Subject: Table-top robot arm for small-batch assembly and machine tending

Hello,

We supply automation to small factories. Their people load machines and pack parts by hand beside the equipment, with no room for a fence. We want a six-axis collaborative robot arm with a camera at the wrist and a two-finger gripper, and we expect to sell 1,000 a year. It is a middle-priced product: cost matters, but so do accuracy and service.

The arm must carry 6 kg on top of its gripper, at a reach of 746 mm. The base and shoulder must turn at 180°/s and the other joints at 225°/s. The base and the tool need at least 240° either way. It must return to a point within ±0.1 mm and grip parts up to 75 mm wide. The camera must focus from 150 mm.

Two people lift it onto the bench, so it may weigh at most 27 kg with gripper and camera. The foot must stay within a 200 mm square. Our benches have four M10 threads on a 156 mm circle and two 6 mm pins, 160 mm apart, on a line 15 mm from the centre. Tools follow ISO 9409-1-50-4-M6 and draw up to 1.5 A at 24 V.

Our control cabinet gives 48 V DC, fused at 10 A, EtherCAT and two separate 24 V stop lines. If power fails, a loaded hand may sink no more than 40 mm.

Expect two shifts a day for five years, at 0 to 50 °C, in dust and splashes (IP54). No cables may hang along the arm. A technician must be able to change one joint's drive without scrapping its neighbours.

The maker has a foundry, machine shop, sheet-metal shop, moulders and an electronics assembler among its suppliers, and buys in the usual drive and automation components.

Regards,
Product management

---

**What 6 kg does to each joint**

The wrist has two offsets: 106 mm along J5, from J4 to J6, and 113 mm along J6, from J5 to the flange. Tipped for the longest lever, the flange stands 329 + 311.5 + √(106² + 113²) = 795 mm from the shoulder axis, J2. The payload there gives 6 × 9.81 × 0.795 = 47 N m. The arm's own weight adds an estimated 71 N m, so J2 holds 118 N m. A part in the fingers lies 138 mm beyond the flange, which makes it 125 N m. I size for that.

| Joint | Payload in the fingers | Gear rated / peak | Motor, continuous at the joint |
|---|---|---|---|
| J1 | no weight, axis vertical | 67 / 157 N m | 151 N m |
| J2 | 54 N m, 125 with the arm | 67 / 157 | 151 |
| J3 | 34 N m, plus forearm and wrist | 67 / 157 | 151 |
| J4 | 16 N m, about 20 with the wrist | 24 / 54 | 55 |
| J5 | 15 N m, plus end module | 24 / 54 | 55 |
| J6 | none if the part is centred | 24 / 54 | 55 |

The motor column is 1.5 or 0.55 N m × 101, rounded down. J2 draws 125 / 101 / 0.125 = 9.9 A of the 12 A that its motor may carry continuously.

**Six drives from two sizes**

| Choice | Alternative | Why it loses |
|---|---|---|
| Two drive sizes, three joints each | Large drive everywhere | Gear and motor weigh 2.28 kg against 0.86. Three more in the wrist add 4.3 × 9.81 × 0.64 = 27 N m at J2, which uses up its motor's margin |
| | Small drive everywhere | The payload alone would take all of J2's 54 N m peak |
| | A third, larger drive for J2 | Relieves its gear, but needs another family of castings, plates, brakes and boards |
| Strain wave gear | Planetary gear with 3 arcmin of play | 0.00087 rad × 795 mm = 0.7 mm at the flange |
| Wires through hollow joints | Cable along the outside | It would hang and catch |
| Separate heads and tubes | One casting per link | A long core, and two drives' seats to machine in one long piece; separate heads let one casting serve both ends of the upper arm |

The 100 to 1 gear has its flexspline held in the housing, so the motor turns 101 times per joint turn. At 225°/s it runs at 225 × 101 / 6 = 3,788 rpm, against 3,900 rpm at 48 V.

Each drive stacks along its axis: output plate, gear and crossed roller bearing, motor, bulkhead, brake, then three boards under a cap. Large housings are 118 mm across at the output and small ones 86.

**Holding the arm without power**

A friction brake on each motor shaft would hold without play, but its coil must hold an armature off against the full braking force. I use a catch pin instead. Springs lift it between the eight teeth of a ratchet on the motor shaft. The pin rides on a disc that slips between two friction linings, so a moving arm is slowed rather than struck.

With 80 N on the large disc and friction at its lowest, the linings give 2 × 0.35 × 80 × 0.0335 = 1.9 N m, or 189 N m at the joint. That is 1.5 times J2's load. The solenoid holds the pin down with 0.155 A, about 1.3 W when hot.

The price is free travel: up to an eighth of a motor turn, 0.446° at the joint, before a tooth meets the pin. With four teeth, free travel and J2's slip alone would let the hand sink 28 + 28 = 56 mm. Eight halve that, but at 3,788 rpm a tooth passes every 2 ms. Less the widths of tooth and pin, that leaves the pin about 0.9 ms to rise between them in a large drive and 0.6 ms in a small one, under a third of what four teeth would leave, so at full speed it may skip teeth before it catches.

**Knowing the angle**

An absolute ring on the motor shaft gives the fine position. A gear on the centre tube drives a second absolute sensor, which only tells which turn the motor is in. One motor turn is 3.6° at the joint, so play in this gear pair does not reach the tool.

**Pieces, and what each process asks**

| Family | Material | Process | Consequence for the shape |
|---|---|---|---|
| Base, housings, elbow, arm tubes, camera bracket | A356 | gravity die cast, machined, painted | hollows cored where needed; seats, joints, holes and cable windows machined |
| Output plates, tool flange | 7075 | turned, drilled | round steps, holes along the axis |
| Bearing plates, centre tubes | 6061 | turned | centred on machined seats |
| End module body | 6061 | turned from tube, milled, painted | windows and camera pad milled |
| Motor shafts | 42CrMo4 | turned | hollow for the wires |
| Ratchets, brake discs | C45 | laser cut and hardened; turned | flat star; reamed pin holes |
| Preload plates, levers | S355, DC01 | laser cut, bent, plated | inside bend radius equals thickness |
| Caps, camera cover | PC-ABS | moulded | draft, even walls |
| Wipers, gaskets, bands | NBR, silicone, EPDM | moulded or die cut | sealing lips, stretch |

At 1,000 arms a year each drive size is made 3,000 times, which carries its moulds. Castings avoid milling deep hollows from solid bar.

The upper arm tube narrows from 107 mm to 93 at its waist, with a 4.5 mm wall there. Its thinnest ring, over the O-ring groove, is 2.7 mm. A large brake slips at an estimated 270 N m at most, which stresses that ring to about 13 MPa. Tripled for the notches that is 39 MPa, against some 60 MPa that A356 bears in fatigue when hardened to T6, a temper the drawing must call for. So castability sets the 4.5 mm wall, not strength.

**Bought parts**

Gears, bearings, frameless motors, solenoids, encoders, O-rings, shaft seals, connectors, camera module and gripper are bought. The gripper opens to 85 mm and its worm locks itself. The camera has its own dowels; its hood stands on a separate carrier, so a hand on the hood does not push the lens.

**Wires that twist**

Harness sections run from board to board through the centre tubes and the arm tubes. Only loose, finely stranded PTFE wires pass a joint, tied at both ends. J1 and J6 have slack loops for ±270°. J1's wires reach an estimated 1,950° per metre against 2,020 allowed. The gripper's own lead makes a 195 mm loop outside, from its coupling to the tool socket.

**Assembly and changing a drive**

J1 and J2 are built up on the base. J6, J5 and J4 are built from the end module inward, and J3 on the elbow. The upper arm tube joins the halves. Motor shafts are pressed on at the bench, with no force through a bearing.

Eight hexagon screws hold each drive to its neighbour. They sit under the rubber wiper ring, where a thin spanner reaches them through a gap of 3 mm in the wrist and 4 mm elsewhere. The ring is replaced each time.

**Check against the brief**

| Target | Verdict |
|---|---|
| 6 kg at 746 mm | Met for holding: 329 + 311.5 + 106 = 746.5 mm, 125 N m against 157 peak. Only 32 N m is left to accelerate upward at full stretch; how quickly that lifts must be worked out from the arm's inertia |
| 180 and 225°/s | To be tested under load; the motor has 3% speed in hand, but 10 A can't lift a full load at full stretch with J2 and J3 both this fast |
| 240° at base and tool | Met, 270° |
| ±0.1 mm | To be tested |
| 75 mm parts | Met, 85 mm |
| Focus from 150 mm | Met, 100 mm |
| 27 kg | Met by estimate: the pieces add up to 24.4 kg with gripper, to be weighed |
| 200 mm square | Met: foot 178 mm across, cable gland toward a corner |
| Bench and tool faces | Met: four 10.5 mm holes on a 156 mm circle, a 6 mm pin hole and slot 160 mm apart and 15 mm off centre; at the tool, four M6 and a 6 mm pin on a 50 mm circle |
| 24 V, 1.5 A for tools | Missed with the camera light on: tool and light ask 1.5 + 0.05 A of a 1.5 A supply, so the end board needs a larger one, then a test; the sockets are rated 1.5 A |
| 48 V, 10 A | Missed when J2 and J3 lift a full load at full stretch and speed: (125 × 3.14 + 65 × 3.93) / 48 = 13.5 A before losses. The drives need a shared power limit, not in the model yet, and you must say whether slower lifts will do |
| Two stop lines | To be tested; either is meant to cut the gate drivers and set the brakes |
| Sink under 40 mm | To be tested: free travel of J2 to J4 adds up to 14 mm, before disc slip. J2's disc can then slip 0.446° × 125 / (189 − 125) = 0.87°, another 14 mm. J3, under an estimated 65 N m, slips 0.446° × 65 / (189 − 65) = 0.23° and J4 0.446° × 20 / (38 − 20) = 0.50°, together 5 mm. Of the 40 mm, 7 are left for the fall while the pin rises and the slip that this adds, so the whole sink and the catch at full speed must be tested |
| Five years, two shifts | Missed by the gears of J2, J3 and J4 at steady full load, else to be tested. J2 can hold nearly twice its gear's rated torque, and J1's harness has under 4% twist margin. At 125 N m a usual 7,000-hour gear lasts 7,000 × (67 / 125)³ = 1,080 hours at 2,000 rpm, of some 20,000. J3's at 65 N m lasts 7,000 × (67 / 65)³ = 7,670 and J4's at 20 N m 7,000 × (24 / 20)³ = 12,100. Unless real work cycles give five years, J2 needs the larger drive, and J3 and J4 gears of a higher rating, which together may add no more than 27 − 24.4 = 2.6 kg |
| IP54, 0 to 50 °C | To be tested; the base cover, the output plates' mounting faces and the camera's foot have no gaskets, so each is closed at assembly with a bead of sealant that stays soft |
| No hanging cables | Missed at the gripper lead, met elsewhere; a shorter lead must be clipped to the end module, on a path still to be worked out that leaves the free button clear and bends the lead no tighter than it allows |
| Drive changed alone | To be tested with the thin spanner; the screws back out in steps as the drive lifts off, and the wiper ring and the sealant are renewed |
| Middle price | Not costed; the pieces must be priced at 1,000 arms a year before release |

Working without a fence also needs contact forces measured with the customer's tool and part. With J2, J3 and J4 at full speed together, the flange can pass people at 3.14 × 0.795 + 3.93 × (0.466 + 0.155) = 4.9 m/s, so the drives must run under a monitored limit on speed and force, still to be designed, and set from those measurements before anyone works beside the arm, at the cost of slower cycles. The unscreened signal pairs need an EMC test. The solenoid, the friction linings and the camera's signal repeaters are specified by rating and still need suppliers.

The model that follows has neither a larger drive for J2 nor a clipped gripper lead. The gear life of J2 to J4, the supply currents at 48 and 24 V, the gripper lead, the pricing and the tests of sink, contact force and sealing hold up its release.

design.py (build123d, millimetres) builds the pieces and their assembly, and ends with product, the parts list, where each made piece names the folder of its shop programs. Its other words: bodies: what moves as one, the first standing still; joins: how the copies of a body hold; joints: a tree, each at 0 in the pose drawn; stops: copies that meet at the end of a range; loops: pins that close a linkage; couples: gears, screws, belts and cables; followers: pushed along until they touch; springs: their two ends; order: each copy with the way it comes from, and how far; show: about six seconds of the product at work; stands: false if it is held, hung or bolted down; mounted: what a wall, door or bench holds; yearly: how many are made in a year; spec: the ratings, loads, sizes and flows of such a product; drives: what moves each axis; tools: tool points with their payload; harnesses: wires and cables with their ends, holds and runs, cut to length. Part 1 of 4:

FILE: design.py
"""Six-axis collaborative arm, 746 reach and 6 kg payload, with wrist camera and two-finger gripper."""
import math
from collections import defaultdict
from types import SimpleNamespace as Sizes

from build123d import *


# ---------------------------------------------------------------- axes
SHOULDER_HEIGHT = 145
UPPER_ARM = 329
FOREARM = 311.5
WRIST_OFFSET = 122.3  # J5 beside J1
FLANGE_REACH = 113  # J5 to the tool face
POSE = (20, 58, -115, -53, -94, 0)
TRAVEL = (270, 180, 155, 180, 180, 270)
SPEED = (180, 180, 225, 225, 225, 225)
RATIO = 101  # 100 to 1 gear with the flexspline held

# ---------------------------------------------------------------- the two drive sizes
# A drive's z runs from its output face to its cap, and its side port looks along +y. Pairs like spline and stack are (from, to) along z.
LARGE = Sizes(
    name="Large", frame=25, rated=67, peak=157, motor_nm=1.5, amps=12, slip_nm=2.1,
    cross=80, port=66, length=158, rim_r=59, top_r=62, skirt=9, wiper_r=57.2, wiper_top=12,
    seat=(87, 144), brim=(102, 147),  # the gasket's lower and upper face, at the back and at the port
    blend=(8, 4, 9),  # how far the port's blend runs out below, above and on the flanks
    cap_wall=2.5, cap_edge=7, cap_dish_r=48, pillar_r=52, pillars=(45, 135, 225, 315), pillar=65,
    standoff_r=46.5, standoffs=(38, 142, 218, 322), plate_screws=(60, 120, 210, 330), shim=(60, 75),
    resilient=Sizes(bore=64, t=0.6, free=1.3, fitted=0.9, newtons=80), bearing_spring=Sizes(t=0.5, free=1.35, newtons=200),
    ratchet_spring=Sizes(t=0.8, free=1.85, fitted=1.1, newtons=1000),
    screw=4, bolt_r=51, pilot_r=42, port_screw=12, output_r=38.5, output_bolts=16, output_screw=35, housing_screw=45,
    bolts=(0, 30, 60, 120, 150, 180, 210, 240, 300, 330),
    spline=(9, 19), spline_r=42.5, flex_r=30.7, race_r=44, gear_r=55, flex_brim=(43.5, 46), brim_r=41.5,
    shaft_r=17.5, shaft_bore_r=14.5, shaft_top=67, bearing_r=23.5, bearings=(1.7, 39), bearing="6807", seal_r=21,
    ring_seals=(34, 45), floor=50, stator_r=45, gap_r=28, stack=(58, 74), winding=6, sleeve_r=20, sleeve_foot=53,
    deck=87.5, wall_r=57.5, pocket_y=50, neck_r=17.5, hub_r=16, hub_bore_r=13, clip=(30.3, 1.5),
    disc_r=37, guide_r=22.5, ring_r=(18.3, 26.7, 30), lever=1.5, arm_x=27.5, pivot_y=-44, bridge=20, solenoid_x=42,
    tube_r=11, tube_bore_r=9.5, magnet_r=28, pole_pairs=64, reader_r=24.25, board_r=56, bay_y=22, motor_pins=(4, 2, 1), mount_r=27,
    grams=Sizes(spline=180, inner=430, outer=560, flex=110, wave=290, stator=560, rotor=150, bearing_spring=1.6, resilient=5.4, lining=2.2, shim=3.7))
SMALL = Sizes(
    name="Small", frame=17, rated=24, peak=54, motor_nm=0.55, amps=4.5, slip_nm=0.45,
    cross=58, port=48, length=128, rim_r=43, top_r=44, skirt=8, wiper_r=41.8, wiper_top=10.5,
    seat=(73, 104), brim=(83, 106.5),
    blend=(4, 2.5, 6),
    cap_wall=2, cap_edge=5, cap_dish_r=31.5, pillar_r=35.5, pillars=(30, 150, 270), pillar=58,
    standoff_r=35.5, standoffs=(45, 135, 255), plate_screws=(60, 120, 205, 335), shim=(45, 55),
    resilient=Sizes(bore=48.6, t=0.3, free=0.8, fitted=0.55, newtons=21), bearing_spring=Sizes(t=0.4, free=1.2, newtons=140),
    ratchet_spring=Sizes(t=0.5, free=1.2, fitted=0.7, newtons=280),
    screw=3, bolt_r=37, pilot_r=30, port_screw=10, output_r=27, output_bolts=8, output_screw=25, housing_screw=35,
    bolts=(15, 60, 120, 165, 195, 225, 240, 285, 315, 345),
    spline=(8, 14.5), spline_r=30, flex_r=20.9, race_r=31, gear_r=40, flex_brim=(31.5, 33.5), brim_r=30,
    shaft_r=12.5, shaft_bore_r=9.5, shaft_top=50, bearing_r=18.5, bearings=(0.7, 26), bearing="6805", seal_r=16,
    ring_seals=(23.5, 32.5), floor=37, stator_r=33, gap_r=21.5, stack=(42.5, 52.5), winding=4, sleeve_r=15, sleeve_foot=40,
    deck=63.5, wall_r=40.5, pocket_y=36.5, neck_r=13.2, hub_r=12, hub_bore_r=9.5, clip=(22.9, 1.2),
    disc_r=27, guide_r=17.8, ring_r=(13.8, 21.8, 25), lever=1, arm_x=22.8, pivot_y=-26.5, bridge=7, solenoid_x=27.8,
    tube_r=8, tube_bore_r=6.75, magnet_r=17.25, pole_pairs=32, reader_r=13.5, board_r=39.5, bay_y=16, motor_pins=(1, 2, 3), mount_r=22.5,
    grams=Sizes(spline=60, inner=150, outer=235, flex=45, wave=115, stator=200, rotor=55, bearing_spring=1, resilient=1.1, lining=0.8, shim=1.8))

# Common to both drives
FIT = 0.015  # play of a pilot, on the radius
SHAFT_GRIP = 0.03  # press fit of the motor shaft, on the radius
STRETCH = 0.025  # an arm band is moulded smaller than its seat by this share
GLUE = 0.03  # bond line under a wiper ring
TUBE_PLAY = 0.055  # of a spigot in its arm tube, on the radius
LEAD = 0.4  # lead-in chamfer
RIM = 5  # bright edge of the output plate
SPIGOT = 3.5
PORT_BOLTS = (30, 60, 120, 150, 210, 240, 300, 330)
DOWEL = Sizes(d=3, length=8)
BEARING_WIDTH = 7
BEARING_SPRING = 0.9  # as fitted
OUTER_RING = Sizes(face=1.5, seal=0.3, shoulder=1.3)  # a shaft bearing's steel face, how far its seal lies back, and the shoulder that it bears on
SEAL_WIDTH = 4
CORD, GROOVE = 1, Sizes(width=1.5, depth=0.78)  # O-rings
TRACK = Sizes(inset=0.65, height=1.6, edge=0.3)  # the rebate in the output plate's rim, round which the wiper's lip runs, and the chamfer on its two edges
WIPER = Sizes(waist=0.85, lead=0.5, gap=0.4, press=0.4)  # the lip's thinnest place, its lead-in, the air under it, and how far it is bent out
AIR_GAP = 0.5
STATOR_RIM = 1.8
LEAD_SLOT = 10  # way of the motor leads through the bulkhead
JAMB = Sizes(land=1.3, r=5, depth=2, clear=0.5)  # the milled sides of a housing's cable window
MOUTH = Sizes(stub=1, height=2.4, wall=1.4, lip=0.1)  # plastic ring on the centre tube's lower end
CAP_DRAFT, CAP_DISH, CAP_SLOPE, NOTCH_R = 1.5, 0.8, 4.5, 3.4
GASKET_LIP = 2
SQUEEZE = Sizes(share=0.11, least=0.8, lip=0.3)  # of a cap gasket's height, and of a sealing lip

# Brake and board stack; heights are above the housing's deck
LINING, PRESSURE_PLATE, SHIM, PLATE = 0.8, 0.5, 0.3, 1.5  # thicknesses
POCKET_Z, DISC_TOP, DISC_HUB = -4.7, -1.9, 5.5
BUSH_WALL, BUSH_FLANGE, BUSH_PLAY, BUSH_GRIP = 0.8, 1.8, 0.2, 0.04
RING_Z, TOE_Z, LIFT = (-0.4, 5.1), (2.8, 4), 3  # the sliding ring and its flange as released, and its stroke
RATCHET_Z, RATCHET_TEETH = (8.6, 10.6), 8
CLIP_PLAY = 0.1  # a DIN 471 groove is so much wider than its circlip
GUIDES, SPRING_ANGLES, CATCH_ANGLE = (45, 135, 225, 315), (70, 110, 250, 290), 180
LUGS, LUG = (0, 180), 6  # the pressure plate's lugs, and their notches in the housing
GUIDE = Sizes(d=4, grip=0.03, hole=4.1, head=5.2, head_h=0.8, recess=(5.5, 1.1))
CATCH = Sizes(d=5, length=8, grip=0.03, edge=0.15)  # it clears the ratchet by 1 and catches by 2
SPRING = Sizes(wire=0.3, outer=4.6, coils=11, free=16, fitted=5.8, pocket=5)  # all four press with 3.3 N as drawn and 2.3 N as set
PIVOT = Sizes(d=2.5, hole=2.6, z=6.5, ear=6, length=4)
LEVER_TOP, TAB = 12.5, 8
SOLENOID = Sizes(z=(16.5, 56.5), width=16, depth=14, axis=7.9, coil_r=5.8, plunger_r=2.75, pole=9, screws=((-4, 24), (4, 44)))
SHAFT_END, MAGNET_Z, MAGNET_HUB, MAGNET_SCREW_Z = 17.4, (14.1, 18.6), 4, 15.9
PCB, FIRST_STANDOFF, BOARD_GAP = 1.6, 20, 8
BOARD_Z = [FIRST_STANDOFF + k * (PCB + BOARD_GAP) for k in range(3)]
STACK_AT = (0, -25)  # board-to-board connectors
CABLE_NOTCH, BAY_WIDTH, PILLAR_NOTCH = 22, 42, 7.6
MOTOR_PLUG = Sizes(y=30, peg=3, peg_at=(8, 2.3))  # Mega-Fit header of the large bridge
TIE_POST = Sizes(x=10.3, inset=6.5, width=4, height=37, eye=2)  # stands in the cable notch; the tie goes through its eye
HEAT_BLOCK = Sizes(x=-46, thick=12, length=44, height=28.5, screw_y=13, seat=7.2, pad=1.3)  # under the large bridge's transistors
MODULE, WHEEL_TEETH, PINION_TEETH, GEAR_Z = 0.5, 60, 30, (36, 38.5)
BACKLASH = 0.08  # off each gear's teeth; the geared sensor only counts the motor's turns, for which 1.8 degrees each way will do
GEAR_HUB = Sizes(wall=3, length=4, play=0.03)
SENSOR = Sizes(x=-MODULE * (WHEEL_TEETH + PINION_TEETH) / 2 - 0.1, d=13, height=8, shaft=3, bush=6)
GUIDE_WALL, GUIDE_FLANGE, GUIDE_FOOT, GUIDE_PLAY = 1.8, 2, 0.3, 0.1  # cable guide
GUIDE_POST = Sizes(width=6.5, thick=2.2, height=6, eye=(3, 3, 3))  # a cable tie goes through its eye either way

# ---------------------------------------------------------------- base
BASE_HEIGHT = SHOULDER_HEIGHT - LARGE.cross
BASE = Sizes(r=89, foot=10, cone_r=81, neck_r=61, wall=5, roof=13, bolt_r=78, bolt_hole=10.5, recess=25, washer=(20, 2),
             gland_angle=225, gland_z=31, gland_face=82, boss=32,
             cover_r=76, cover=1.5, cover_screw_r=69, pin=6, pin_x=80, pin_y=15, pin_depth=16, slot=8, earth=(0, -66))  # cover and earth
COVER_SCREWS = [a + b for a in range(0, 360, 90) for b in (22.5, 67.5)]

# ---------------------------------------------------------------- arm tubes and elbow
BAND, SOCKET, TUBE_SCREW = 14, 15, Sizes(d=4, length=10, inset=7.5)  # band's width, spigot's length
TUBE_SEAL = Sizes(cord=1.5, groove=(11.4, 13.5), depth=1.1)  # O-ring in each socket, inboard of the screws
UPPER_END = Sizes(face=68, r=55, band_r=53.5, step_r=52.3, spigot_r=48.5, bore_r=42, screws=10)
ELBOW_END = Sizes(face=94, r=39, band_r=38.3, step_r=37.1, spigot_r=33.3, bore_r=27.5, screws=8)
WRIST_END = Sizes(face=53, r=35.8, band_r=35.5, step_r=34.3, spigot_r=30.5, bore_r=25, screws=6)
UPPER_TUBE = Sizes(ends=(UPPER_END, UPPER_END), length=UPPER_ARM - 2 * UPPER_END.face, waist_r=46.5, wall=4)
FOREARM_TUBE = Sizes(ends=(ELBOW_END, WRIST_END), length=FOREARM - ELBOW_END.face - WRIST_END.face, waist_r=35.3, wall=4)
FOREARM_DROP = LARGE.port - (WRIST_OFFSET - SMALL.cross - SMALL.port)  # forearm's centre line from the J3 output face
# The elbow's control rows: (y, z) inside the bend, (y, z) outside it, half width
ELBOW = [((59, 0), (-59, 0), 59), ((59, -6), (-59, -50), 59), ((62, -10), (-30, -100), 62), ((77, -10.5), (56, -95), 48),
         ((ELBOW_END.face, ELBOW_END.r - FOREARM_DROP), (ELBOW_END.face, -ELBOW_END.r - FOREARM_DROP), ELBOW_END.r)]
ELBOW_ROOM = [((47, -13), (-53, -13), 53), ((50, -14), (-51, -52), 54), ((60, -15), (-23, -94), 56), ((74, -15.5), (54, -89), 43),
              ((87, -16), (87, -84), 35.5)]

# ---------------------------------------------------------------- end module: z from the J6 output face to the tool, camera at +y
END = Sizes(length=FLANGE_REACH - SMALL.cross, r=42, ring=(34, 40), post_r=39.5, seal_r=40.5, window=14, windows=range(30, 360, 60),
            screw_r=35, screws=range(0, 360, 60), lobes=(90, 210, 330), lobe_r=34.5, side_z=19, spot_r=41, spot=14,
            sockets=(150, 30), button=185, pad_y=40, pad_top=32, pad_screw_x=10, pad_dowel=(7, 8), way=12)
FLANGE = Sizes(d=63, height=6, circle=50, thread=6, recess=31.5, depth=6, pin=6, pilot=1.5)  # ISO 9409-1-50-4-M6
FLANGE_BOLTS = (45, 135, 225, 315)

# ---------------------------------------------------------------- camera: y toward the tool, z away from J6
CAMERA = Sizes(y=40, length=104, width=64, skirt=60, roof=95, wall=2, draft=2, round=14, nose=4, axis=77, window=26, pane=1,
               screw_y=48, screw_z=73, buttons=(12, 28), button_z=73, button=7, vent=10, vent_t=0.6)
TRAY = Sizes(floor=46, top=62, wall=3, taper=20, foot=(29, 25), bosses=(36, 50), boss=9, deck=62)
HOOD_SEAL = Sizes(t=1.5, width=3)
CARRIER = Sizes(t=3, y=(30, 57), half=15, ear_x=28.5, ear=10)
LENS = Sizes(y=(58, 76), width=26, top=90, d=12, tip=88, post_x=16, board_y=84, screw_x=16.5, dowel_x=9, foot=(42, 9, 3))
LIGHT_BOARD = (42, 26)

# ---------------------------------------------------------------- gripper: z from the tool face, fingers open along x
GRIP = Sizes(d=75, coupling=11, thick=44, top=78, knuckle=(30.6, 63), link=(12.7, 69.5), reach=(37.6, 43), bend=(62, 59),
             opening=85, pad=(119, 157), pad_width=22, closes=46, pin=5, worm_r=6, worm_ratio=40, screw_r=31, screws=(65, 115, 245, 295))

# ---------------------------------------------------------------- standard threads and heads
PITCH = {2: 0.4, 3: 0.5, 4: 0.7, 6: 1}
CLEAR = {2: 2.4, 3: 3.4, 4: 4.5, 6: 6.6}
HEAD = {2: (3.8, 1.5), 3: (5.5, 2.5), 4: (7, 3), 6: (10, 5), 10: (16, 8)}  # ISO 4762: head, key
HEX_HEAD = {3: (5.5, 2), 4: (7, 2.8)}  # ISO 4017: across flats, height
SUNK_HEAD = 2.24  # ISO 10642, in diameters
UP = (Align.CENTER, Align.CENTER, Align.MIN)
DOWN = (Align.CENTER, Align.CENTER, Align.MAX)
OVER = Rot(180, 0, 0)


# ================================================================ modelling aids
def polar(r, angle):
    return r * math.cos(math.radians(angle)), r * math.sin(math.radians(angle))


def tan(angle):
    return math.tan(math.radians(angle))


def circle_of(r, angles, z):
    """Places on a bolt circle, looking up."""
    return [Pos(*polar(r, a), z) for a in angles]


def radial(r, angle, z):
    """A place on a round wall, looking outward."""
    return Rot(0, 0, angle) * Pos(r, 0, z) * Rot(0, 90, 0)


def facing_y(y, z):
    """A place that looks along +y, with its own y upward."""
    return Plane(origin=(0, y, z), x_dir=(-1, 0, 0), z_dir=(0, 1, 0)).location


def half_section(*corners):
    """The sketch of a round piece from corners (r, z); a third number chamfers that corner."""
    points = []
    for k, corner in enumerate(corners):
        here = Vector(corner[:2])
        beside = (corners[k - 1], corners[(k + 1) % len(corners)])
        points += [here + (Vector(b[:2]) - here).normalized() * corner[2] for b in beside] if len(corner) > 2 else [here]
    with BuildSketch(Plane.XZ) as section:
        with BuildLine():
            Polyline(*points, close=True)
        make_face()
    return section.sketch


def ring_section(r0, r1, z0, z1):
    return half_section((r0, z0), (r1, z0), (r1, z1), (r0, z1))


def holes(places, d, depth, kind="drill", head=None, sink=None, pitch=None, through=True):
    """Like holes, each going down from its place. kind: drill, tap or ream; head: a counterbore (d, depth); sink: a countersink's d."""
    pitch = pitch or PITCH.get(d)
    core = {"drill": d, "ream": d - 0.2, "tap": d - (pitch or 0)}[kind]
    drilled = depth if through or kind == "drill" else depth + (2 * pitch if kind == "tap" else 0.8)
    return Sizes(places=places, d=d, depth=depth, kind=kind, head=head, sink=sink, pitch=pitch, through=through, core=core, drilled=drilled)


def drilled(*groups):
    """What those holes take away."""
    tools = []
    for h in groups:
        r, mouth = h.d / 2, h.head[0] / 2 if h.head else (h.sink or h.d) / 2
        side = [(mouth, 0.5), (mouth, -h.head[1]), (r, -h.head[1])] if h.head else [(mouth, 0.5), (mouth, 0), (r, r - mouth)] if h.sink else [(r, 0.05)]
        side.append((r, -h.depth))
        if h.drilled > h.depth:
            side += [(h.core / 2, -h.depth), (h.core / 2, -h.drilled)]
        with BuildPart() as tool:
            revolve(half_section((0, side[0][1]), *side, (0, -h.drilled - (0 if h.through else h.core / 2 * tan(31)))), Axis.Z)
        tools += [place * tool.part for place in h.places]
    return tools


def bend_section(x, z, t, across, upward):
    """A right-angle bend of sheet t, inside radius t, round the centre (x, z); it fills the quarter toward (across, upward)."""
    with BuildSketch() as bend:
        with Locations((x, z)):
            Circle(2 * t)
            Circle(t, mode=Mode.SUBTRACT)
        with Locations((x + across * t, z + upward * t)):
            Rectangle(2 * t, 2 * t, mode=Mode.INTERSECT)
    return bend.sketch


def bar_between(a, b, width):
    with BuildSketch() as bar:
        SlotCenterPoint((Vector(a) + Vector(b)) / 2, b, width)
    return bar.sketch


def gear_outline(teeth):
    """Involute teeth of 20 degrees; the first points along +x."""
    pitch_r = MODULE * teeth / 2
    base_r, tip_r, root_r = pitch_r * math.cos(math.radians(20)), pitch_r + MODULE, pitch_r - 1.25 * MODULE

    def flank(r, tooth, side):
        pressure = math.acos(min(base_r / r, 1))
        half = (math.pi * MODULE / 2 - BACKLASH) / (2 * pitch_r) + tan(20) - math.radians(20) - math.tan(pressure) + pressure
        return polar(r, 360 * tooth / teeth + side * math.degrees(half))

    edges = []
    for k in range(teeth):
        edges += [Edge.make_three_point_arc(*(flank(r, k, -1) for r in (root_r, pitch_r, tip_r))), Edge.make_line(flank(tip_r, k, -1), flank(tip_r, k, 1)),
                  Edge.make_three_point_arc(*(flank(r, k, 1) for r in (tip_r, pitch_r, root_r))), Edge.make_line(flank(root_r, k, 1), flank(root_r, k + 1, -1))]
    return Face(Wire(edges))


# ================================================================ joint housings, caps and seals
def barrel_r(s, z):
    return s.rim_r + (s.top_r - s.rim_r) * (z - s.wiper_top) / (s.brim[1] - s.wiper_top)


def slant(s, heights, lift=0):
    """A parting plane of the cap, which rises from the back to the port."""
    return Plane(origin=(0, 0, sum(heights) / 2 + lift), x_dir=(1, 0, 0), z_dir=(0, heights[0] - heights[1], 2 * s.top_r))


def port_blend(s, r, face):
    """The side port: round at its face, and flowing into the barrel all round."""
    below, above, flank = (b + s.rim_r - 1 - r for b in s.blend)
    meridians = []
    for angle in range(-90, 270, 15):
        across, up = polar(1, angle)
        mouth = Vector(r * across, face, s.cross + r * up)
        crotch = Vector(mouth.X, math.sqrt(barrel_r(s, mouth.Z) ** 2 - mouth.X ** 2), mouth.Z)
        z = mouth.Z + up * ((above + below) / 2 + up * (above - below) / 2 + 2 * flank * across ** 2)
        sunk_r = barrel_r(s, z) - 0.5
        x = across * min(r + 5, 0.998 * sunk_r)
        foot = Vector(x, math.sqrt(sunk_r ** 2 - x ** 2), z)
        meridians.append([mouth * (1 - t) ** 2 + crotch * 2 * t * (1 - t) + foot * t * t for t in (0, 0.2, 0.4, 0.6, 0.8, 1)] + [Vector(0.8 * x, 0, z)])
    rings = [Wire(Edge.make_spline(list(points), periodic=True, parameters=list(range(len(points) + 1)))) for points in zip(*meridians)]
    skin = [*Shell.make_loft(rings[:-1]).faces(), *Shell.make_loft(rings[-2:], ruled=True).faces()]
    return Solid(Shell([Face(rings[0]), *skin, Face(rings[-1])])).fix()


def port_of(s, end):
    """A flat port takes the next output plate; one with an end takes an arm tube on its spigot."""
    if end:
        return Sizes(r=end.r, face=end.face, tip=end.face + SOCKET, room_r=end.bore_r, at=facing_y(end.face, s.cross))
    return Sizes(r=s.rim_r - 0.8, face=s.port, tip=s.port, room_r=s.pilot_r - 1.5, at=facing_y(s.port, s.cross))


def port_holes(s, at):
    """Threads and dowel hole for an output plate."""
    return [holes([at * p for p in circle_of(s.bolt_r, PORT_BOLTS, 0)], s.screw, s.port_screw - RIM + 1.2, "tap", through=False),
            holes([at * Pos(s.bolt_r, 0, 0)], DOWEL.d, DOWEL.length / 2, "ream", through=False)]


def pilot_bore(s, at):
    with BuildPart() as bore:
        revolve(half_section((0, 1), (s.pilot_r + LEAD, 1), (s.pilot_r + LEAD, 0), (s.pilot_r, -LEAD), (s.pilot_r, -SPIGOT - 0.5), (0, -SPIGOT - 0.5)), Axis.Z)
    return at * bore.part


def spigot(end, at):
    with BuildPart() as stub:
        revolve(half_section((0, -1), (end.spigot_r - TUBE_PLAY, -1), (end.spigot_r - TUBE_PLAY, SOCKET, 2 * LEAD), (0, SOCKET)), Axis.Z)
    return at * stub.part


def round_the_end(end, r, at):
    """The places of the radial screws of an arm tube."""
    return [at * radial(r, 360 * k / end.screws, TUBE_SCREW.inset) for k in range(end.screws)]


def spigot_holes(end, at):
    return holes(round_the_end(end, end.spigot_r, at), TUBE_SCREW.d, end.spigot_r - end.bore_r + 0.5, "tap")


def housing_holes(s):
    # The housing's screws go in from the cap side, where a straight driver reaches them
    return holes(circle_of(s.bolt_r, s.bolts, s.deck), CLEAR[s.screw], s.deck - s.floor, head=(HEAD[s.screw][0] + 0.5, 5))


def plate_screws(s, z):
    return circle_of(s.disc_r + 3.5, s.plate_screws, z)


def deck_holes(s):
    """Cap pillars, board standoffs, heat block and the brake's preload plate each have their own threads."""
    block = [Pos(HEAT_BLOCK.x, side * HEAT_BLOCK.screw_y, s.deck) for side in (-1, 1) if s is LARGE]
    return [holes(circle_of(s.pillar_r, s.pillars, s.deck) + circle_of(s.standoff_r, s.standoffs, s.deck) + block, 3, 7, "tap", through=False),
            holes(plate_screws(s, s.deck), 3, s.deck - housing_rooms(s).roof - 0.9, "tap", through=False)]


def lug_notches(s):
    return holes(circle_of(s.disc_r + 1, LUGS, s.deck), LUG, 0.5 - DISC_TOP, head=(LUG, 0.5 - DISC_TOP))


def housing_rooms(s):
    pocket = s.deck + POCKET_Z
    return Sizes(gear_r=s.gear_r + 0.4, chamber_r=s.stator_r - STATOR_RIM + 0.7, roof=s.stack[1] + s.winding + 0.6, bush_r=s.gap_r + BUSH_WALL,
                 pocket_r=s.disc_r + 0.5, pocket=pocket, slot_y=s.disc_r + 1.7, slot_z=pocket + 3, slot=7)


def window_jambs(s, port):
    """Two slots in the cable pocket's floor, which leave the window to the boards with blunt sides."""
    x = round(math.sqrt(s.wall_r ** 2 - (s.pocket_y - JAMB.land) ** 2)) - JAMB.r
    low, high = s.deck + JAMB.clear + JAMB.r, s.cross + round(math.sqrt((port.room_r - JAMB.clear - JAMB.r) ** 2 - x ** 2), 1)
    return Sizes(sides=(-x, x), z=(low + high) / 2, length=high - low)


def make_housing(s, end=None):
    port, r, top = port_of(s, end), housing_rooms(s), s.length
    jambs = window_jambs(s, port)
    with BuildPart() as housing:
        revolve(half_section((0, s.skirt), (s.wiper_r, s.skirt), (s.wiper_r, s.wiper_top), (s.rim_r, s.wiper_top),
                             (barrel_r(s, top), top), (0, top)).rotate(Axis.Z, -80), Axis.Z)
        add(port_blend(s, port.r, port.face))
        if end:
            add(spigot(end, port.at))
        split(bisect_by=slant(s, s.seat), keep=Keep.BOTTOM)
        # Gear room, stator seat, winding chamber, bulkhead, brake pocket and deck
        revolve(half_section((0, 0), (r.gear_r, 0), (r.gear_r, s.floor), (s.stator_r + FIT, s.floor, LEAD), (s.stator_r + FIT, s.stack[1]),
                             (r.chamber_r, s.stack[1]), (r.chamber_r, r.roof), (r.bush_r, r.roof), (r.bush_r, r.pocket), (r.pocket_r, r.pocket),
                             (r.pocket_r, s.deck), (s.wall_r - 0.3, s.deck), (s.wall_r - 0.3, s.deck + 1.5), (s.wall_r, s.deck + 1.5),
                             (s.wall_r, top), (0, top)), Axis.Z, mode=Mode.SUBTRACT)
        with BuildSketch(Plane(facing_y(s.pocket_y, s.cross))):  # cable pocket behind the port
            Circle(port.room_r)
        extrude(amount=port.tip, mode=Mode.SUBTRACT)
        with BuildSketch(Plane(facing_y(s.pocket_y, jambs.z))):
            with Locations([(x, 0) for x in jambs.sides]):
                SlotCenterToCenter(jambs.length, 2 * JAMB.r, rotation=90)
        extrude(amount=-JAMB.depth, mode=Mode.SUBTRACT)
        with BuildSketch(Plane(facing_y(r.slot_y, r.slot_z))):  # motor leads
            SlotCenterToCenter(r.slot, LEAD_SLOT, rotation=90)
        extrude(amount=s.pocket_y - s.disc_r, mode=Mode.SUBTRACT)
        with Locations(lug_notches(s).places):
            Cylinder(LUG / 2, lug_notches(s).depth, align=DOWN, mode=Mode.SUBTRACT)
        if not end:
            add(pilot_bore(s, port.at), mode=Mode.SUBTRACT)
        add(drilled(housing_holes(s), *deck_holes(s), *([spigot_holes(end, port.at)] if end else port_holes(s, port.at))), mode=Mode.SUBTRACT)
    return housing.part


def make_shoulder_housing():
    return make_housing(LARGE)


def make_arm_head_housing():
    return make_housing(LARGE, UPPER_END)


def make_forearm_head_housing():
    return make_housing(SMALL, WRIST_END)


def make_wrist_housing():
    return make_housing(SMALL)


def cap_seat(s):
    """Where the cap lies on its pillars."""
    return s.deck + s.pillar


def cap_r(s, z):
    return barrel_r(s, s.brim[0]) + 0.4 - (z - s.brim[0]) * tan(CAP_DRAFT)


def cap_form(s, wall):
    """The cap as a full body, running on below its rim; with a wall, the room inside it."""
    top, foot, floor = s.length - wall, s.seat[0] - 10, cap_seat(s) + s.cap_wall - wall
    with BuildPart() as form:
        revolve(half_section((0, foot), (cap_r(s, foot) - wall, foot), (cap_r(s, top) - wall, top), (s.cap_dish_r, top),
                             (s.cap_dish_r - CAP_SLOPE, top - CAP_DISH), (0, top - CAP_DISH)), Axis.Z)
        fillet(form.edges().filter_by(GeomType.CIRCLE).group_by(Axis.Z)[-1].sort_by(SortBy.RADIUS)[-1], s.cap_edge - wall)
        with BuildSketch(Plane.XY.offset(floor)):  # screw notches
            with PolarLocations(s.pillar_r + 7, len(s.pillars), s.pillars[0]):
                SlotCenterToCenter(14, 2 * (NOTCH_R + 0.8 * wall))
        extrude(amount=s.length - floor + 1, taper=-2, mode=Mode.SUBTRACT)
    return form.part


def cap_holes(s):
    return holes(circle_of(s.pillar_r, s.pillars, cap_seat(s) + s.cap_wall), CLEAR[3] + 0.2, s.cap_wall)


def make_cap(s):
    with BuildPart() as cap:
        add(cap_form(s, 0))
        add(cap_form(s, s.cap_wall), mode=Mode.SUBTRACT)
        split(bisect_by=slant(s, s.brim), keep=Keep.TOP)
        add(drilled(cap_holes(s)), mode=Mode.SUBTRACT)
    return cap.part


def make_cap_gasket(s):
    """The light wedge-shaped band that seals the cap; its lip stands inside the cap."""
    low, high = s.seat[0] - 5, s.length
    lip_r = [cap_r(s, z) - s.cap_wall - 0.1 for z in (low, high)]
    inside_r = s.wall_r - 0.5
    with BuildPart() as lip:
        revolve(half_section((inside_r, low), (lip_r[0], low), (lip_r[1], high), (inside_r, high)), Axis.Z)
        split(bisect_by=slant(s, s.brim, GASKET_LIP), keep=Keep.BOTTOM)
    with BuildPart() as foot:  # what the screws squeeze away
        revolve(half_section((s.wall_r + 0.3, low), (barrel_r(s, low) - 0.3, low), (barrel_r(s, high) - 0.3, high), (s.wall_r + 0.3, high)), Axis.Z)
        split(bisect_by=slant(s, s.seat, 1), keep=Keep.BOTTOM)
        split(bisect_by=slant(s, [seat - max(SQUEEZE.share * (brim - seat), SQUEEZE.least) for seat, brim in zip(s.seat, s.brim)]), keep=Keep.TOP)
    with BuildPart() as gasket:
        revolve(half_section((inside_r, low), (barrel_r(s, low), low), (barrel_r(s, high), high), (inside_r, high)), Axis.Z)
        split(bisect_by=slant(s, s.brim), keep=Keep.BOTTOM)
        add(lip.part)
        split(bisect_by=slant(s, s.seat), keep=Keep.TOP)
        add(foot.part)
    return gasket.part


def wiper_bore(s):
    """The ring's inside from its foot, over the sealing edge and the waist, up to the housing's shoulder."""
    edge_r, foot, seat_r = s.rim_r - TRACK.inset - WIPER.press, RIM - TRACK.height + WIPER.gap, s.wiper_r + GLUE
    return [(edge_r + WIPER.lead, foot), (edge_r, foot + WIPER.lead), (s.rim_r - WIPER.waist, RIM), (seat_r, s.skirt), (seat_r, s.wiper_top)]


def make_wiper_ring(s):
    """Covers the gap through which a spanner reaches the port screws, and is renewed with the drive.
    Its greased lip hangs free and bends outward round the output plate's track, on which it presses with about 3 N in the wrist and 5 N elsewhere; it is drawn unbent."""
    bore = wiper_bore(s)
    with BuildPart() as ring:
        revolve(half_section(*bore, (s.rim_r, s.wiper_top), (s.rim_r, bore[0][1])), Axis.Z)
    return ring.part


# ================================================================ base
BASE_TOP = Pos(0, 0, BASE_HEIGHT)
GLAND_AT = radial(BASE.gland_face, BASE.gland_angle, BASE.gland_z)
COVER_SEAT = BASE.cover + 2.5  # the cover and its screw heads lie above the bench
EARTH_AT = Pos(*polar(LARGE.bolt_r - 3, 90), BASE_HEIGHT - BASE.roof) * OVER


def base_form(below=0, above=0):
    """The flared foot with its bolt recesses and gland boss; below and above are stock on its two faces."""
    b = BASE
    with BuildPart() as form:
        with BuildSketch(Plane.XZ) as side:
            Polygon((0, -below), (b.r + below * tan(3), -below), (b.r - b.foot * tan(3), b.foot), (b.cone_r, b.foot),
                    (b.neck_r, BASE_HEIGHT - 3), (LARGE.rim_r - above * 2 / 3, BASE_HEIGHT + above), (0, BASE_HEIGHT + above), align=None)
            fillet([v for v in side.vertices() if abs(v.Y - b.foot) < 0.01], 2)
        revolve(axis=Axis.Z)
        with BuildSketch(Plane.XY.offset(b.foot)):
            with PolarLocations(b.bolt_r + 10, 4):
                SlotCenterToCenter(20, b.recess)
        extrude(amount=BASE_HEIGHT, taper=-3, mode=Mode.SUBTRACT)
        with BuildSketch(Plane(Rot(0, 0, b.gland_angle - 90) * facing_y(b.gland_face + 2, b.gland_z))) as arch:
            with Locations((0, b.boss / 2)):
                Trapezoid(b.boss + 4, b.gland_z + b.boss / 2 - 5, 87, align=(Align.CENTER, Align.MAX))
            fillet(arch.vertices().group_by(Axis.Y)[-1], b.boss / 2 - 1)
        boss = extrude(amount=-25, mode=Mode.PRIVATE)
        add(boss.split(Plane(GLAND_AT * Pos(0, 0, 0.8) * Rot(0, -2, 0)), Keep.BOTTOM))
    return form.part


def base_room(below=1):
    """The hollow under the roof, between the bolt pads and the cover's bosses."""
    b, ceiling = BASE, BASE_HEIGHT - BASE.roof
    with BuildPart() as room:
        revolve(half_section((0, -below), (b.cover_r - 2 + below * tan(3), -below), (b.cover_r - 2 - 16 * tan(3), 16), (b.neck_r - 2, ceiling, 2),
                             (LARGE.pilot_r - 1, ceiling), (LARGE.pilot_r - 2, BASE_HEIGHT + 3), (0, BASE_HEIGHT + 3)), Axis.Z)
        with BuildSketch(Plane.XY.offset(-3)):
            with PolarLocations(b.bolt_r + 10, 4):
                SlotCenterToCenter(20, b.recess + 2 * b.wall - 2)
        extrude(amount=BASE_HEIGHT, taper=-3, mode=Mode.SUBTRACT)
        with BuildSketch(Plane.XY.offset(-3)):
            with Locations([Rot(0, 0, a) * Pos(b.cover_screw_r + 4, 0) for a in COVER_SCREWS]):
                SlotCenterToCenter(8, 8)
        extrude(amount=BASE_HEIGHT, taper=-2, mode=Mode.SUBTRACT)
    return room.part


def base_holes():
    b = BASE
    return Sizes(bolts=holes([p * OVER for p in circle_of(b.bolt_r, range(0, 360, 90), 0)], b.bolt_hole, b.foot),
                 pin=holes([Pos(b.pin_x, b.pin_y) * OVER], b.pin, b.pin_depth, "ream"),
                 cover=holes([p * OVER for p in circle_of(b.cover_screw_r, COVER_SCREWS, COVER_SEAT)], 3, 6, "tap", through=False),
                 earth=holes([EARTH_AT], 4, 8, "tap", head=(10, 0.5), through=False),
                 gland=holes([GLAND_AT * Pos(0, 0, 2)], 20, 21, "tap", head=(29, 2), pitch=1.5))


def make_base():
    with BuildPart() as base:
        add(base_form())
        add(base_room(), mode=Mode.SUBTRACT)
        Cylinder(BASE.cover_r + 0.3, COVER_SEAT, align=UP, mode=Mode.SUBTRACT)
        add(pilot_bore(LARGE, BASE_TOP), mode=Mode.SUBTRACT)
        with BuildSketch():
            with Locations((-BASE.pin_x, BASE.pin_y)):
                SlotOverall(BASE.slot, BASE.pin)
        extrude(amount=BASE.pin_depth, mode=Mode.SUBTRACT)
        add(drilled(*vars(base_holes()).values(), *port_holes(LARGE, BASE_TOP)), mode=Mode.SUBTRACT)
    return base.part


def make_base_cover():
    with BuildPart() as cover:
        with BuildSketch():
            Circle(BASE.cover_r)
            with Locations(circle_of(BASE.cover_screw_r, COVER_SCREWS, 0)):
                Circle(CLEAR[3] / 2 + 0.1, mode=Mode.SUBTRACT)
            with PolarLocations(BASE.bolt_r, 4):
                Circle(BASE.bolt_hole / 2 + 2, mode=Mode.SUBTRACT)
        extrude(amount=BASE.cover)
    return cover.part


# ================================================================ arm tubes and elbow
def tube_ends(tube):
    return zip(tube.ends, (Location(), Pos(0, 0, tube.length) * Rot(0, 180, 0)))


def tube_holes(tube):
    return [holes(round_the_end(end, end.step_r - 0.35, at), CLEAR[TUBE_SCREW.d], end.step_r - end.spigot_r, sink=SUNK_HEAD * TUBE_SCREW.d)
            for end, at in tube_ends(tube)]


def tube_arcs(tube):
    """Three points on the waisted outside, and three on the cored inside."""
    (a, b), length = tube.ends, tube.length
    return ([(a.band_r, BAND), (tube.waist_r, length / 2), (b.band_r, length - BAND)],
            [(a.spigot_r - 1, SOCKET + 1), (tube.waist_r - tube.wall - 0.5, length / 2), (b.spigot_r - 1, length - SOCKET - 1)])


def make_arm_tube(tube):
    (a, b), length = tube.ends, tube.length
    outside, inside = tube_arcs(tube)
    with BuildPart() as arm:
        with BuildSketch(Plane.XZ):
            with BuildLine():
                ThreePointArc(*outside)
                ThreePointArc(*inside)
                for end, z, way, k in ((a, 0, 1, 0), (b, length, -1, 2)):
                    Polyline(outside[k], (end.step_r, outside[k][1]), (end.step_r, z), (end.spigot_r + LEAD, z), (end.spigot_r, z + way * LEAD),
                             (end.spigot_r, inside[k][1]), inside[k])
            make_face()
        revolve(axis=Axis.Z)
        for end, at in tube_ends(tube):
            revolve(at * ring_section(end.spigot_r - 0.5, end.spigot_r + TUBE_SEAL.depth, *TUBE_SEAL.groove), Axis.Z, mode=Mode.SUBTRACT)
        add(drilled(*tube_holes(tube)), mode=Mode.SUBTRACT)
    return arm.part


def make_upper_arm_tube():
    return make_arm_tube(UPPER_TUBE)


def make_forearm_tube():
    return make_arm_tube(FOREARM_TUBE)


def band_bore_r(end):
    return round((1 - STRETCH) * end.step_r, 1)


def make_arm_band(end):
    """A rubber band that covers the radial screws, and grips by its stretch."""
    with BuildPart() as band:
        revolve(half_section((band_bore_r(end), 0), (end.r, 0), (end.band_r, BAND), (band_bore_r(end), BAND)), Axis.Z)
    return band.part


def tube_seal_bore(end):
    return math.floor(2 * end.spigot_r)


def make_tube_o_ring(end):
    return make_o_ring((tube_seal_bore(end) + TUBE_SEAL.cord) / 2, TUBE_SEAL.cord)


ELBOW_MOUTH = facing_y(ELBOW_END.face, -FOREARM_DROP)


def bend_form(rows):
    """A smooth bend of elliptic sections, drawn toward its control rows."""
    halves = []
    for side in (1, -1):
        net = []
        for inner, outer, half in rows:
            a, b, x = Vector(0, *inner), Vector(0, *outer), Vector(half, 0, 0)
            middle, bulge = (a + b) / 2, (a - b) * side
            net.append([middle + x, middle + x + bulge, middle - x + bulge, middle - x])
        halves.append(Face.make_bezier_surface(net, [[3, 1, 1, 3]] * len(rows)))
    across = ShapeList(e for h in halves for e in h.edges() if (e @ 0).X * (e @ 1).X < 0).sort_by(SortBy.LENGTH)
    return Solid(Shell([*halves, Face(Wire(across[:2])), Face(Wire(across[2:]))])).fix()


def elbow_room(beyond=1):
    """The cored hollow with its two mouths."""
    with BuildPart() as room:
        add(bend_form(ELBOW_ROOM))
        with Locations((0, 0, beyond)):
            Cylinder(LARGE.pilot_r - 1.5, beyond + 15, align=DOWN)
        with Locations(ELBOW_MOUTH * Pos(0, 0, -9)):
            Cylinder(ELBOW_END.bore_r, 9 + SOCKET + beyond, align=UP)
    return room.part


def make_elbow():
    with BuildPart() as elbow:
        add(bend_form(ELBOW))
        add(spigot(ELBOW_END, ELBOW_MOUTH))
        add(elbow_room(), mode=Mode.SUBTRACT)
        add(pilot_bore(LARGE, Location()), mode=Mode.SUBTRACT)
        add(drilled(*port_holes(LARGE, Location()), spigot_holes(ELBOW_END, ELBOW_MOUTH)), mode=Mode.SUBTRACT)
    return elbow.part


# ================================================================ end module
END_BACK = Rot(0, 180, 0)
CAMERA_ON_END = facing_y(0, 0)
PAD_DOWELS = [Pos(side * END.pad_dowel[0], END.side_z + side * END.pad_dowel[1], END.pad_y) for side in (-1, 1)]


def end_holes():
    e, wall = END, END.spot_r + 3 - SMALL.pilot_r
    return Sizes(flange=holes(circle_of(e.screw_r, e.screws, e.ring[1]), 3, 7.5, "tap", through=False),
                 board=holes(circle_of(e.lobe_r, e.lobes, e.ring[0]), 3, 5.5, "tap", through=False),
                 sides=holes([radial(e.spot_r + 2, a, e.side_z) for a in (*e.sockets, e.button)], 10, wall, "tap", head=(e.spot, 2), pitch=1),
                 way=holes([CAMERA_ON_END * Pos(0, e.side_z, e.pad_y)], e.way, e.pad_y - SMALL.pilot_r + 1),
                 pad=holes([CAMERA_ON_END * Pos(x, e.side_z, e.pad_y) for x in (-e.pad_screw_x, e.pad_screw_x)], 3, 6.5, "tap", through=False),
                 dowels=holes([CAMERA_ON_END * p for p in PAD_DOWELS], DOWEL.d, DOWEL.length / 2, "ream", through=False))


def make_end_module_body():
    e, bore_r = END, SMALL.pilot_r
    with BuildPart() as body:
        revolve(half_section((bore_r, 0, LEAD), (SMALL.rim_r, 0, LEAD), (SMALL.rim_r, 4), (e.r, e.ring[0]), (e.post_r, e.ring[0]),
                             (e.post_r, e.ring[1], LEAD), (bore_r, e.ring[1], LEAD)), Axis.Z)
        with BuildSketch(Plane.XY.offset(e.ring[0])):  # the status light shines out between the posts
            with PolarLocations(e.screw_r, len(e.windows), e.windows[0]):
                Rectangle(16, e.window)
        extrude(amount=e.ring[1] - e.ring[0], mode=Mode.SUBTRACT)
        with Locations((0, e.pad_y)):  # the camera pad ends below the O-ring's ledge
            Box(2 * e.r, 10, e.pad_top, align=(Align.CENTER, Align.MIN, Align.MIN), mode=Mode.SUBTRACT)
        add(drilled(*vars(end_holes()).values(), *port_holes(SMALL, END_BACK)), mode=Mode.SUBTRACT)
    return body.part


def light_ring_bore():
    """The ring's inside from foot to top, with a rebate for an O-ring at each end."""
    (low, high), rebate_r = END.ring, END.seal_r + 0.65
    return [(rebate_r + 0.05, low), (rebate_r, low + GROOVE.depth), (END.post_r + 0.3, low + GROOVE.depth),
            (END.post_r + 0.2, high - GROOVE.depth), (rebate_r, high - GROOVE.depth), (rebate_r + 0.05, high - 0.15)]


def make_light_ring():
    with BuildPart() as ring:
        revolve(half_section((END.r, END.ring[0]), (END.r - 0.1, END.ring[1] - 0.15), *light_ring_bore()[::-1]), Axis.Z)
    return ring.part


def flange_holes():
    f, shoulder = FLANGE, END.length - FLANGE.height
    return [holes(circle_of(END.screw_r, END.screws, shoulder), CLEAR[3], shoulder - END.ring[1], head=(6, 3.3)),
            holes(circle_of(f.circle / 2, FLANGE_BOLTS, END.length), f.thread, 9.5, "tap", through=False),
            holes([Pos(0, f.circle / 2, END.length)], f.pin, 6, "ream", through=False)]


def make_tool_flange():
    f, back, face, pilot_r = FLANGE, END.ring[1], END.length, SMALL.pilot_r - FIT
    with BuildPart() as flange:
        revolve(half_section((0, back - f.pilot), (pilot_r, back - f.pilot, LEAD), (pilot_r, back), (END.r, back, LEAD), (END.r, face - f.height, 3),
                             (f.d / 2, face - f.height), (f.d / 2, face, 0.5), (f.recess / 2, face, 0.5), (f.recess / 2, face - f.depth),
                             (0, face - f.depth)), Axis.Z)
        add(drilled(*flange_holes()), mode=Mode.SUBTRACT)
    return flange.part


# ================================================================ camera
LENS_SCREWS, LENS_DOWELS = ([(side * x, sum(LENS.y) / 2) for side in (-1, 1)] for x in (LENS.screw_x, LENS.dowel_x))
CARRIER_SCREWS = [(0, y) for y in TRAY.bosses]


def tray_rim(inset, corner, stock):
    grow = stock * tan(TRAY.taper)
    with BuildSketch(Plane.XY.offset(TRAY.top + stock)) as rim:
        with Locations((0, CAMERA.y)):
            RectangleRounded(CAMERA.width - inset + 2 * grow, CAMERA.length - inset + 2 * grow, corner + grow)
    return rim.sketch


def tray_form(stock=0):
    c, t, inset = CAMERA, TRAY, 2 * CAMERA.wall + 1
    with BuildPart() as form:
        extrude(tray_rim(inset, c.round - 1, stock), t.floor - t.top - stock, taper=t.taper)
        fillet(form.edges().group_by(Axis.Z)[0], 5)
        with BuildSketch(Plane.XY.offset(t.top - t.wall)):  # ledge that shuts the hood's front corners
            with Locations((0, c.y + (c.length - inset) / 2 - 0.25)):
                RectangleRounded(c.width - inset - 0.5, c.round + 2, 1.5, align=(Align.CENTER, Align.MAX))
        extrude(amount=t.wall + stock, taper=-3)
        with BuildSketch(Plane.XY.offset(t.floor + 1)):
            with Locations((0, END.side_z)):
                RectangleRounded(*t.foot, 6)
        extrude(amount=END.pad_y - t.floor - 1 - stock, taper=3)
    return form.part


def tray_room(stock=0):
    c, t, inset = CAMERA, TRAY, 2 * (CAMERA.wall + TRAY.wall) + 1.5
    with BuildPart() as room:
        extrude(tray_rim(inset, c.round - 4, stock), t.floor + t.wall - t.top - stock, taper=t.taper)
        fillet(room.edges().group_by(Axis.Z)[0], 2)
        with Locations([(*p, t.floor) for p in CARRIER_SCREWS + LENS_SCREWS + LENS_DOWELS]):
            Cone(t.boss / 2 + 0.7, t.boss / 2 - stock / 20, t.deck + stock - t.floor, align=UP, mode=Mode.SUBTRACT)
    return room.part


def bracket_holes():
    floor = TRAY.floor + TRAY.wall
    return [holes([Pos(x, END.side_z, floor) for x in (-END.pad_screw_x, END.pad_screw_x)], CLEAR[3], floor - END.pad_y, head=(6, 2)),
            holes([Pos(0, END.side_z, floor)], END.way, floor - END.pad_y),
            holes([Pos(*p, TRAY.deck) for p in CARRIER_SCREWS + LENS_SCREWS], 3, 6, "tap", through=False),
            holes([Pos(*p, TRAY.deck) for p in LENS_DOWELS], DOWEL.d, DOWEL.length / 2, "ream", through=False),
            holes([p * OVER for p in PAD_DOWELS], DOWEL.d + 0.02, DOWEL.length / 2 + 0.5, "ream", through=False)]


def make_camera_bracket():
    with BuildPart() as bracket:
        add(tray_form())
        add(tray_room(), mode=Mode.SUBTRACT)
        add(drilled(*bracket_holes()), mode=Mode.SUBTRACT)
    return bracket.part


def camera_gasket_outlines():
    """Corners (x, y, radius) of its outside, which is drawn into the hood's wall all round, and of its window."""
    c = CAMERA

    def frame(inset, nose):
        return [(i * (c.width / 2 - inset), c.y + j * (c.length / 2 - inset), (nose if j > 0 else c.round) - inset) for i, j in ((-1, -1), (1, -1), (1, 1), (-1, 1))]

    return frame(c.wall - SQUEEZE.lip, c.nose), frame(c.wall + HOOD_SEAL.width, c.round + c.wall)


def make_camera_gasket():
    with BuildPart() as gasket:
        with BuildSketch():
            for corners, mode in zip(camera_gasket_outlines(), (Mode.ADD, Mode.SUBTRACT)):
                with BuildSketch(mode=mode) as frame:
                    Polygon(*(corner[:2] for corner in corners), align=None)
                    for end in (0, -1):
                        fillet(frame.vertices().group_by(Axis.Y)[end], corners[end][2])
        extrude(amount=HOOD_SEAL.t)
    return gasket.part


def cover_form(wall):
    """The camera's hood as a full body; with a wall, the room inside it, less the pads for its screws."""
    c = CAMERA
    with BuildPart() as form:
        with BuildSketch(Plane.XY.offset(c.skirt)):
            with Locations((0, c.y)):
                Rectangle(c.width - 2 * wall, c.length - 2 * wall)
        extrude(amount=c.roof - wall - c.skirt, taper=c.draft)
        nose = c.y + c.length / 2 - 6
        fillet([e for e in form.edges() if e.center().Z > c.skirt + 1 and e.center().Y < nose], c.round - wall)
        fillet([e for e in form.edges() if e.center().Z > c.skirt + 1 and e.center().Y > nose], c.nose - wall)
        if wall:
            with BuildSketch(Plane.XY.offset(c.screw_z - 4)):
                with Locations([(side * (CARRIER.ear_x + 3.1), c.screw_y) for side in (-1, 1)]):
                    Rectangle(6, 8)
            extrude(amount=c.roof - c.screw_z + 4, taper=-0.6, mode=Mode.SUBTRACT)
    return form.part


BUTTON_LEAN = (CAMERA.button_z - CAMERA.skirt) * tan(CAMERA.draft)


def camera_buttons():
    c = CAMERA
    return [Pos(side * (c.width / 2 - BUTTON_LEAN), y, c.button_z) * Rot(0, side * (90 - c.draft), 0) for side, y in zip((1, 1, -1), 2 * c.buttons)]


VENT_AT = Pos(0, CAMERA.y - CAMERA.length / 2 + BUTTON_LEAN, CAMERA.button_z) * Rot(90 - CAMERA.draft, 0, 0) * Pos(0, 0, -CAMERA.vent_t)
WINDOW_AT = Pos(0, CAMERA.y + CAMERA.length / 2 - 1.45, CAMERA.axis) * Rot(CAMERA.draft - 90, 0, 0)
COVER_SCREWS_AT = [Pos(side * (CAMERA.width / 2 - 1.5), CAMERA.screw_y, CAMERA.screw_z) * Rot(0, 90 * side, 0) for side in (1, -1)]

def cover_openings():
    """Each opening of the hood as (place, what it takes away)."""
    c, found = CAMERA, []
    for places, r, seat_r in ((camera_buttons(), c.button / 2 + 0.1, c.button / 2 + 0.15), (COVER_SCREWS_AT, 1.8, 3.3),
                              ([WINDOW_AT], c.window / 2 - 1.5, c.window / 2 + 0.1), ([VENT_AT], c.vent / 4, c.vent / 2 + 0.1)):
        with BuildPart() as opening:
            revolve(half_section((0, -3), (r - 0.05, -3), (r, 0), (seat_r, 0), (seat_r + 0.1, 3), (0, 3)), Axis.Z)
        found += [(place, place * opening.part) for place in places]
    return found


def make_camera_cover():
    with BuildPart() as cover:
        add(cover_form(0))
        add(cover_form(CAMERA.wall), mode=Mode.SUBTRACT)
        add([opening for _, opening in cover_openings()], mode=Mode.SUBTRACT)
    return cover.part


def make_camera_window():
    with BuildPart() as pane:
        Cylinder(CAMERA.window / 2, CAMERA.pane, align=UP)
    return pane.part


def make_camera_vent():
    with BuildPart() as vent:
        Cylinder(CAMERA.vent / 2, CAMERA.vent_t, align=UP)
    return vent.part


def carrier_floor():
    k = CARRIER
    with BuildSketch() as floor:
        with Locations((0, sum(k.y) / 2)):
            RectangleRounded(2 * k.half, k.y[1] - k.y[0], 3)
        with Locations((0, CAMERA.screw_y)):
            Rectangle(2 * (k.ear_x - 2 * k.t), k.ear)
        with Locations(CARRIER_SCREWS):
            Circle(CLEAR[3] / 2, mode=Mode.SUBTRACT)
    return floor.sketch


def carrier_holes():
    return holes([Pos(side * CARRIER.ear_x, CAMERA.screw_y, CAMERA.screw_z - TRAY.deck) * Rot(0, 90 * side, 0) for side in (1, -1)], 3, CARRIER.t, "tap")


def upright(side, x, y, t, width, height):
    """An ear bent up from sheet t that lies on z = 0; its outer face stands at side * x."""
    with BuildPart() as ear:
        with BuildSketch(Plane.XZ.offset(-y)):
            add(bend_section(side * (x - 2 * t), 2 * t, t, side, -1))
        extrude(amount=width / 2, both=True)
        with BuildSketch(Plane.YZ.offset(side * x)) as blade:
            with Locations((y, 2 * t)):
                Rectangle(width, height - 2 * t, align=(Align.CENTER, Align.MIN))
            fillet(blade.vertices().group_by(Axis.Y)[-1], 2)
        extrude(amount=-side * t)
    return ear.part


CARRIER_EARS = [(side, CARRIER.ear_x, CAMERA.screw_y, CARRIER.t, CARRIER.ear, CAMERA.screw_z + 5 - TRAY.deck) for side in (1, -1)]


def make_camera_carrier():
    """Carries the hood alone, so that a hand on it doesn't load the camera."""
    with BuildPart() as carrier:
        extrude(carrier_floor(), CARRIER.t)
        add([upright(*ear) for ear in CARRIER_EARS])
        add(drilled(carrier_holes()), mode=Mode.SUBTRACT)
    return carrier.part


# ================================================================ inside a drive: turned pieces
def output_screws(s, z):
    """Screws of class 12.9, at the gear maker's torque, clamp the circular spline to the output plate."""
    return circle_of(s.output_r, [360 * k / s.output_bolts for k in range(s.output_bolts)], z)


def output_plate_holes(s):
    return [holes(circle_of(s.bolt_r, PORT_BOLTS, RIM), CLEAR[s.screw], RIM),
            holes([Pos(s.bolt_r, 0, RIM)], DOWEL.d + 0.1, RIM, "ream"),
            holes(output_screws(s, s.spline[0]), s.screw, s.spline[0] - 1, "tap", through=False),
            holes([Pos(0, s.mount_r, -SPIGOT) * OVER], 3, 6, "tap", through=False)]


def spring_seat(s):
    return s.bearings[0] - BEARING_SPRING


def output_groove(s):
    r, top = s.ring_seals[0], s.spline[0]
    return ring_section(r - GROOVE.width / 2, r + GROOVE.width / 2, top - GROOVE.depth, top)


def make_output_plate(s):
    """The motor shaft's floating bearing slides in its bore, on a disc spring."""
    seat, top, pilot_r, lip_r = spring_seat(s), s.spline[0], s.pilot_r - FIT, s.spline_r + FIT
    with BuildPart() as plate:
        revolve(half_section((s.tube_r, -SPIGOT), (pilot_r, -SPIGOT, LEAD), (pilot_r, 0), (s.rim_r, 0, LEAD), (s.rim_r, RIM - TRACK.height, TRACK.edge),
                             (s.rim_r - TRACK.inset, RIM - TRACK.height), (s.rim_r - TRACK.inset, RIM, TRACK.edge), (lip_r + 2, RIM),
                             (lip_r + 2, top + 2), (lip_r, top + 2, LEAD), (lip_r, top), (s.bearing_r, top, LEAD), (s.bearing_r, seat),
                             (s.tube_r, seat, 0.3)), Axis.Z)
        revolve(output_groove(s), Axis.Z, mode=Mode.SUBTRACT)
        add(drilled(*output_plate_holes(s)), mode=Mode.SUBTRACT)
    return plate.part


def seal_seat(s):
    return s.bearings[1] + BEARING_WIDTH + 2


def bearing_plate_holes(s):
    return holes([p * OVER for p in circle_of(s.bolt_r, s.bolts, s.flex_brim[1])], CLEAR[s.screw], s.floor - s.flex_brim[1])


def make_bearing_plate(s):
    """Centres the gear in the stator's bore, and carries the lip seal and the motor shaft's fixed bearing, whose outer ring is bonded against a shoulder."""
    under, foot, web, top = s.flex_brim[1], s.bearings[1], seal_seat(s), s.floor + 2
    hub_r, spigot_r, seat_r, shoulder_r = s.bearing_r + 1.8, s.brim_r - FIT, s.bearing_r + FIT, s.bearing_r - OUTER_RING.shoulder
    with BuildPart() as plate:
        revolve(half_section((seat_r, foot, LEAD), (hub_r, foot, LEAD), (hub_r, under - 1), (spigot_r, under - 1, 0.3), (spigot_r, under),
                             (s.gear_r, under), (s.gear_r, s.floor, LEAD), (s.stator_r, s.floor), (s.stator_r, s.floor + 1, 0.3),
                             (s.seal_r + 3, s.floor + 1), (s.seal_r + 3, top), (s.seal_r, top, LEAD), (s.seal_r, web), (s.shaft_r + 1, web),
                             (s.shaft_r + 1, web - 1), (shoulder_r, web - 1), (shoulder_r, foot + BEARING_WIDTH), (seat_r, foot + BEARING_WIDTH)), Axis.Z)
        r = s.ring_seals[1]
        revolve(ring_section(r - GROOVE.width / 2, r + GROOVE.width / 2, under, under + GROOVE.depth), Axis.Z, mode=Mode.SUBTRACT)
        add(drilled(bearing_plate_holes(s)), mode=Mode.SUBTRACT)
    return plate.part


def clip_z(s):
    return RATCHET_Z[1] + s.ratchet_spring.fitted


def clip_groove(s):
    """The ratchet's spring holds the circlip against the groove's upper flank."""
    return s.deck + clip_z(s) - CLIP_PLAY, s.deck + clip_z(s) + s.clip[1]


def make_motor_shaft(s):
    collar, shoulder, end = s.stack[1] + 0.5, s.deck + RATCHET_Z[0], s.deck + SHAFT_END
    sleeve_r = s.sleeve_r - FIT
    with BuildPart() as shaft:
        revolve(half_section((s.shaft_r - SHAFT_GRIP, s.sleeve_foot, LEAD), (sleeve_r, s.sleeve_foot, LEAD), (sleeve_r, collar), (s.sleeve_r + 1.5, collar),
                             (s.sleeve_r + 1.5, collar + 2, LEAD), (s.neck_r, collar + 2), (s.neck_r, shoulder), (s.hub_r - FIT, shoulder),
                             (s.hub_r - FIT, end, 0.3), (s.hub_bore_r, end), (s.hub_bore_r, s.shaft_top), (s.shaft_r - SHAFT_GRIP, s.shaft_top)), Axis.Z)
        revolve(ring_section(s.clip[0] / 2, s.hub_r, *clip_groove(s)), Axis.Z, mode=Mode.SUBTRACT)  # DIN 471
    return shaft.part


def tube_neck_r(s):
    return s.tube_r - 0.3


def make_centre_tube(s):
    """Turns with the output: it shields the wires from the motor shaft and drives the output encoder."""
    foot, collar, gear, top = -SPIGOT - MOUTH.stub, spring_seat(s), s.deck + GEAR_Z[0] - GEAR_HUB.length, s.deck + BOARD_Z[2] + PCB
    with BuildPart() as tube:
        revolve(half_section((s.tube_bore_r, foot, 0.5), (s.tube_r + 0.02, foot, 0.3), (s.tube_r + 0.02, collar), (s.tube_r + 1, collar),
                             (s.tube_r + 1, collar + 2), (s.tube_r, collar + 3), (s.tube_r, gear), (tube_neck_r(s), gear),
                             (tube_neck_r(s), top, 0.3), (s.tube_bore_r, top, 0.3)), Axis.Z)
    return tube.part


def mouth_ring_bore(s):
    return [(s.tube_r + 0.1, 0), (s.tube_r + 0.1, MOUTH.stub), (s.tube_bore_r - MOUTH.lip, MOUTH.stub)]


def make_mouth_ring(s):
    """Keeps the twisting wires off the metal edge of the centre tube."""
    r, bore = s.tube_r + MOUTH.wall, mouth_ring_bore(s)
    with BuildPart() as ring:
        revolve(half_section(*bore, (bore[-1][0], MOUTH.height), (r, MOUTH.height), (r, 0)), Axis.Z)
        fillet(ring.edges().group_by(Axis.Z)[-1], 1.2)
    return ring.part


def gear_screw_hole(s):
    return holes([radial(tube_neck_r(s) + GEAR_HUB.wall, 315, -GEAR_HUB.length / 2)], 2, GEAR_HUB.wall + 0.2, "tap")


def make_tube_gear(s):
    with BuildPart() as gear:
        extrude(gear_outline(WHEEL_TEETH), GEAR_Z[1] - GEAR_Z[0])
        Cylinder(tube_neck_r(s) + GEAR_HUB.wall, GEAR_HUB.length, align=DOWN)
        Hole(tube_neck_r(s) + GEAR_HUB.play)
        add(drilled(gear_screw_hole(s)), mode=Mode.SUBTRACT)
    return gear.part
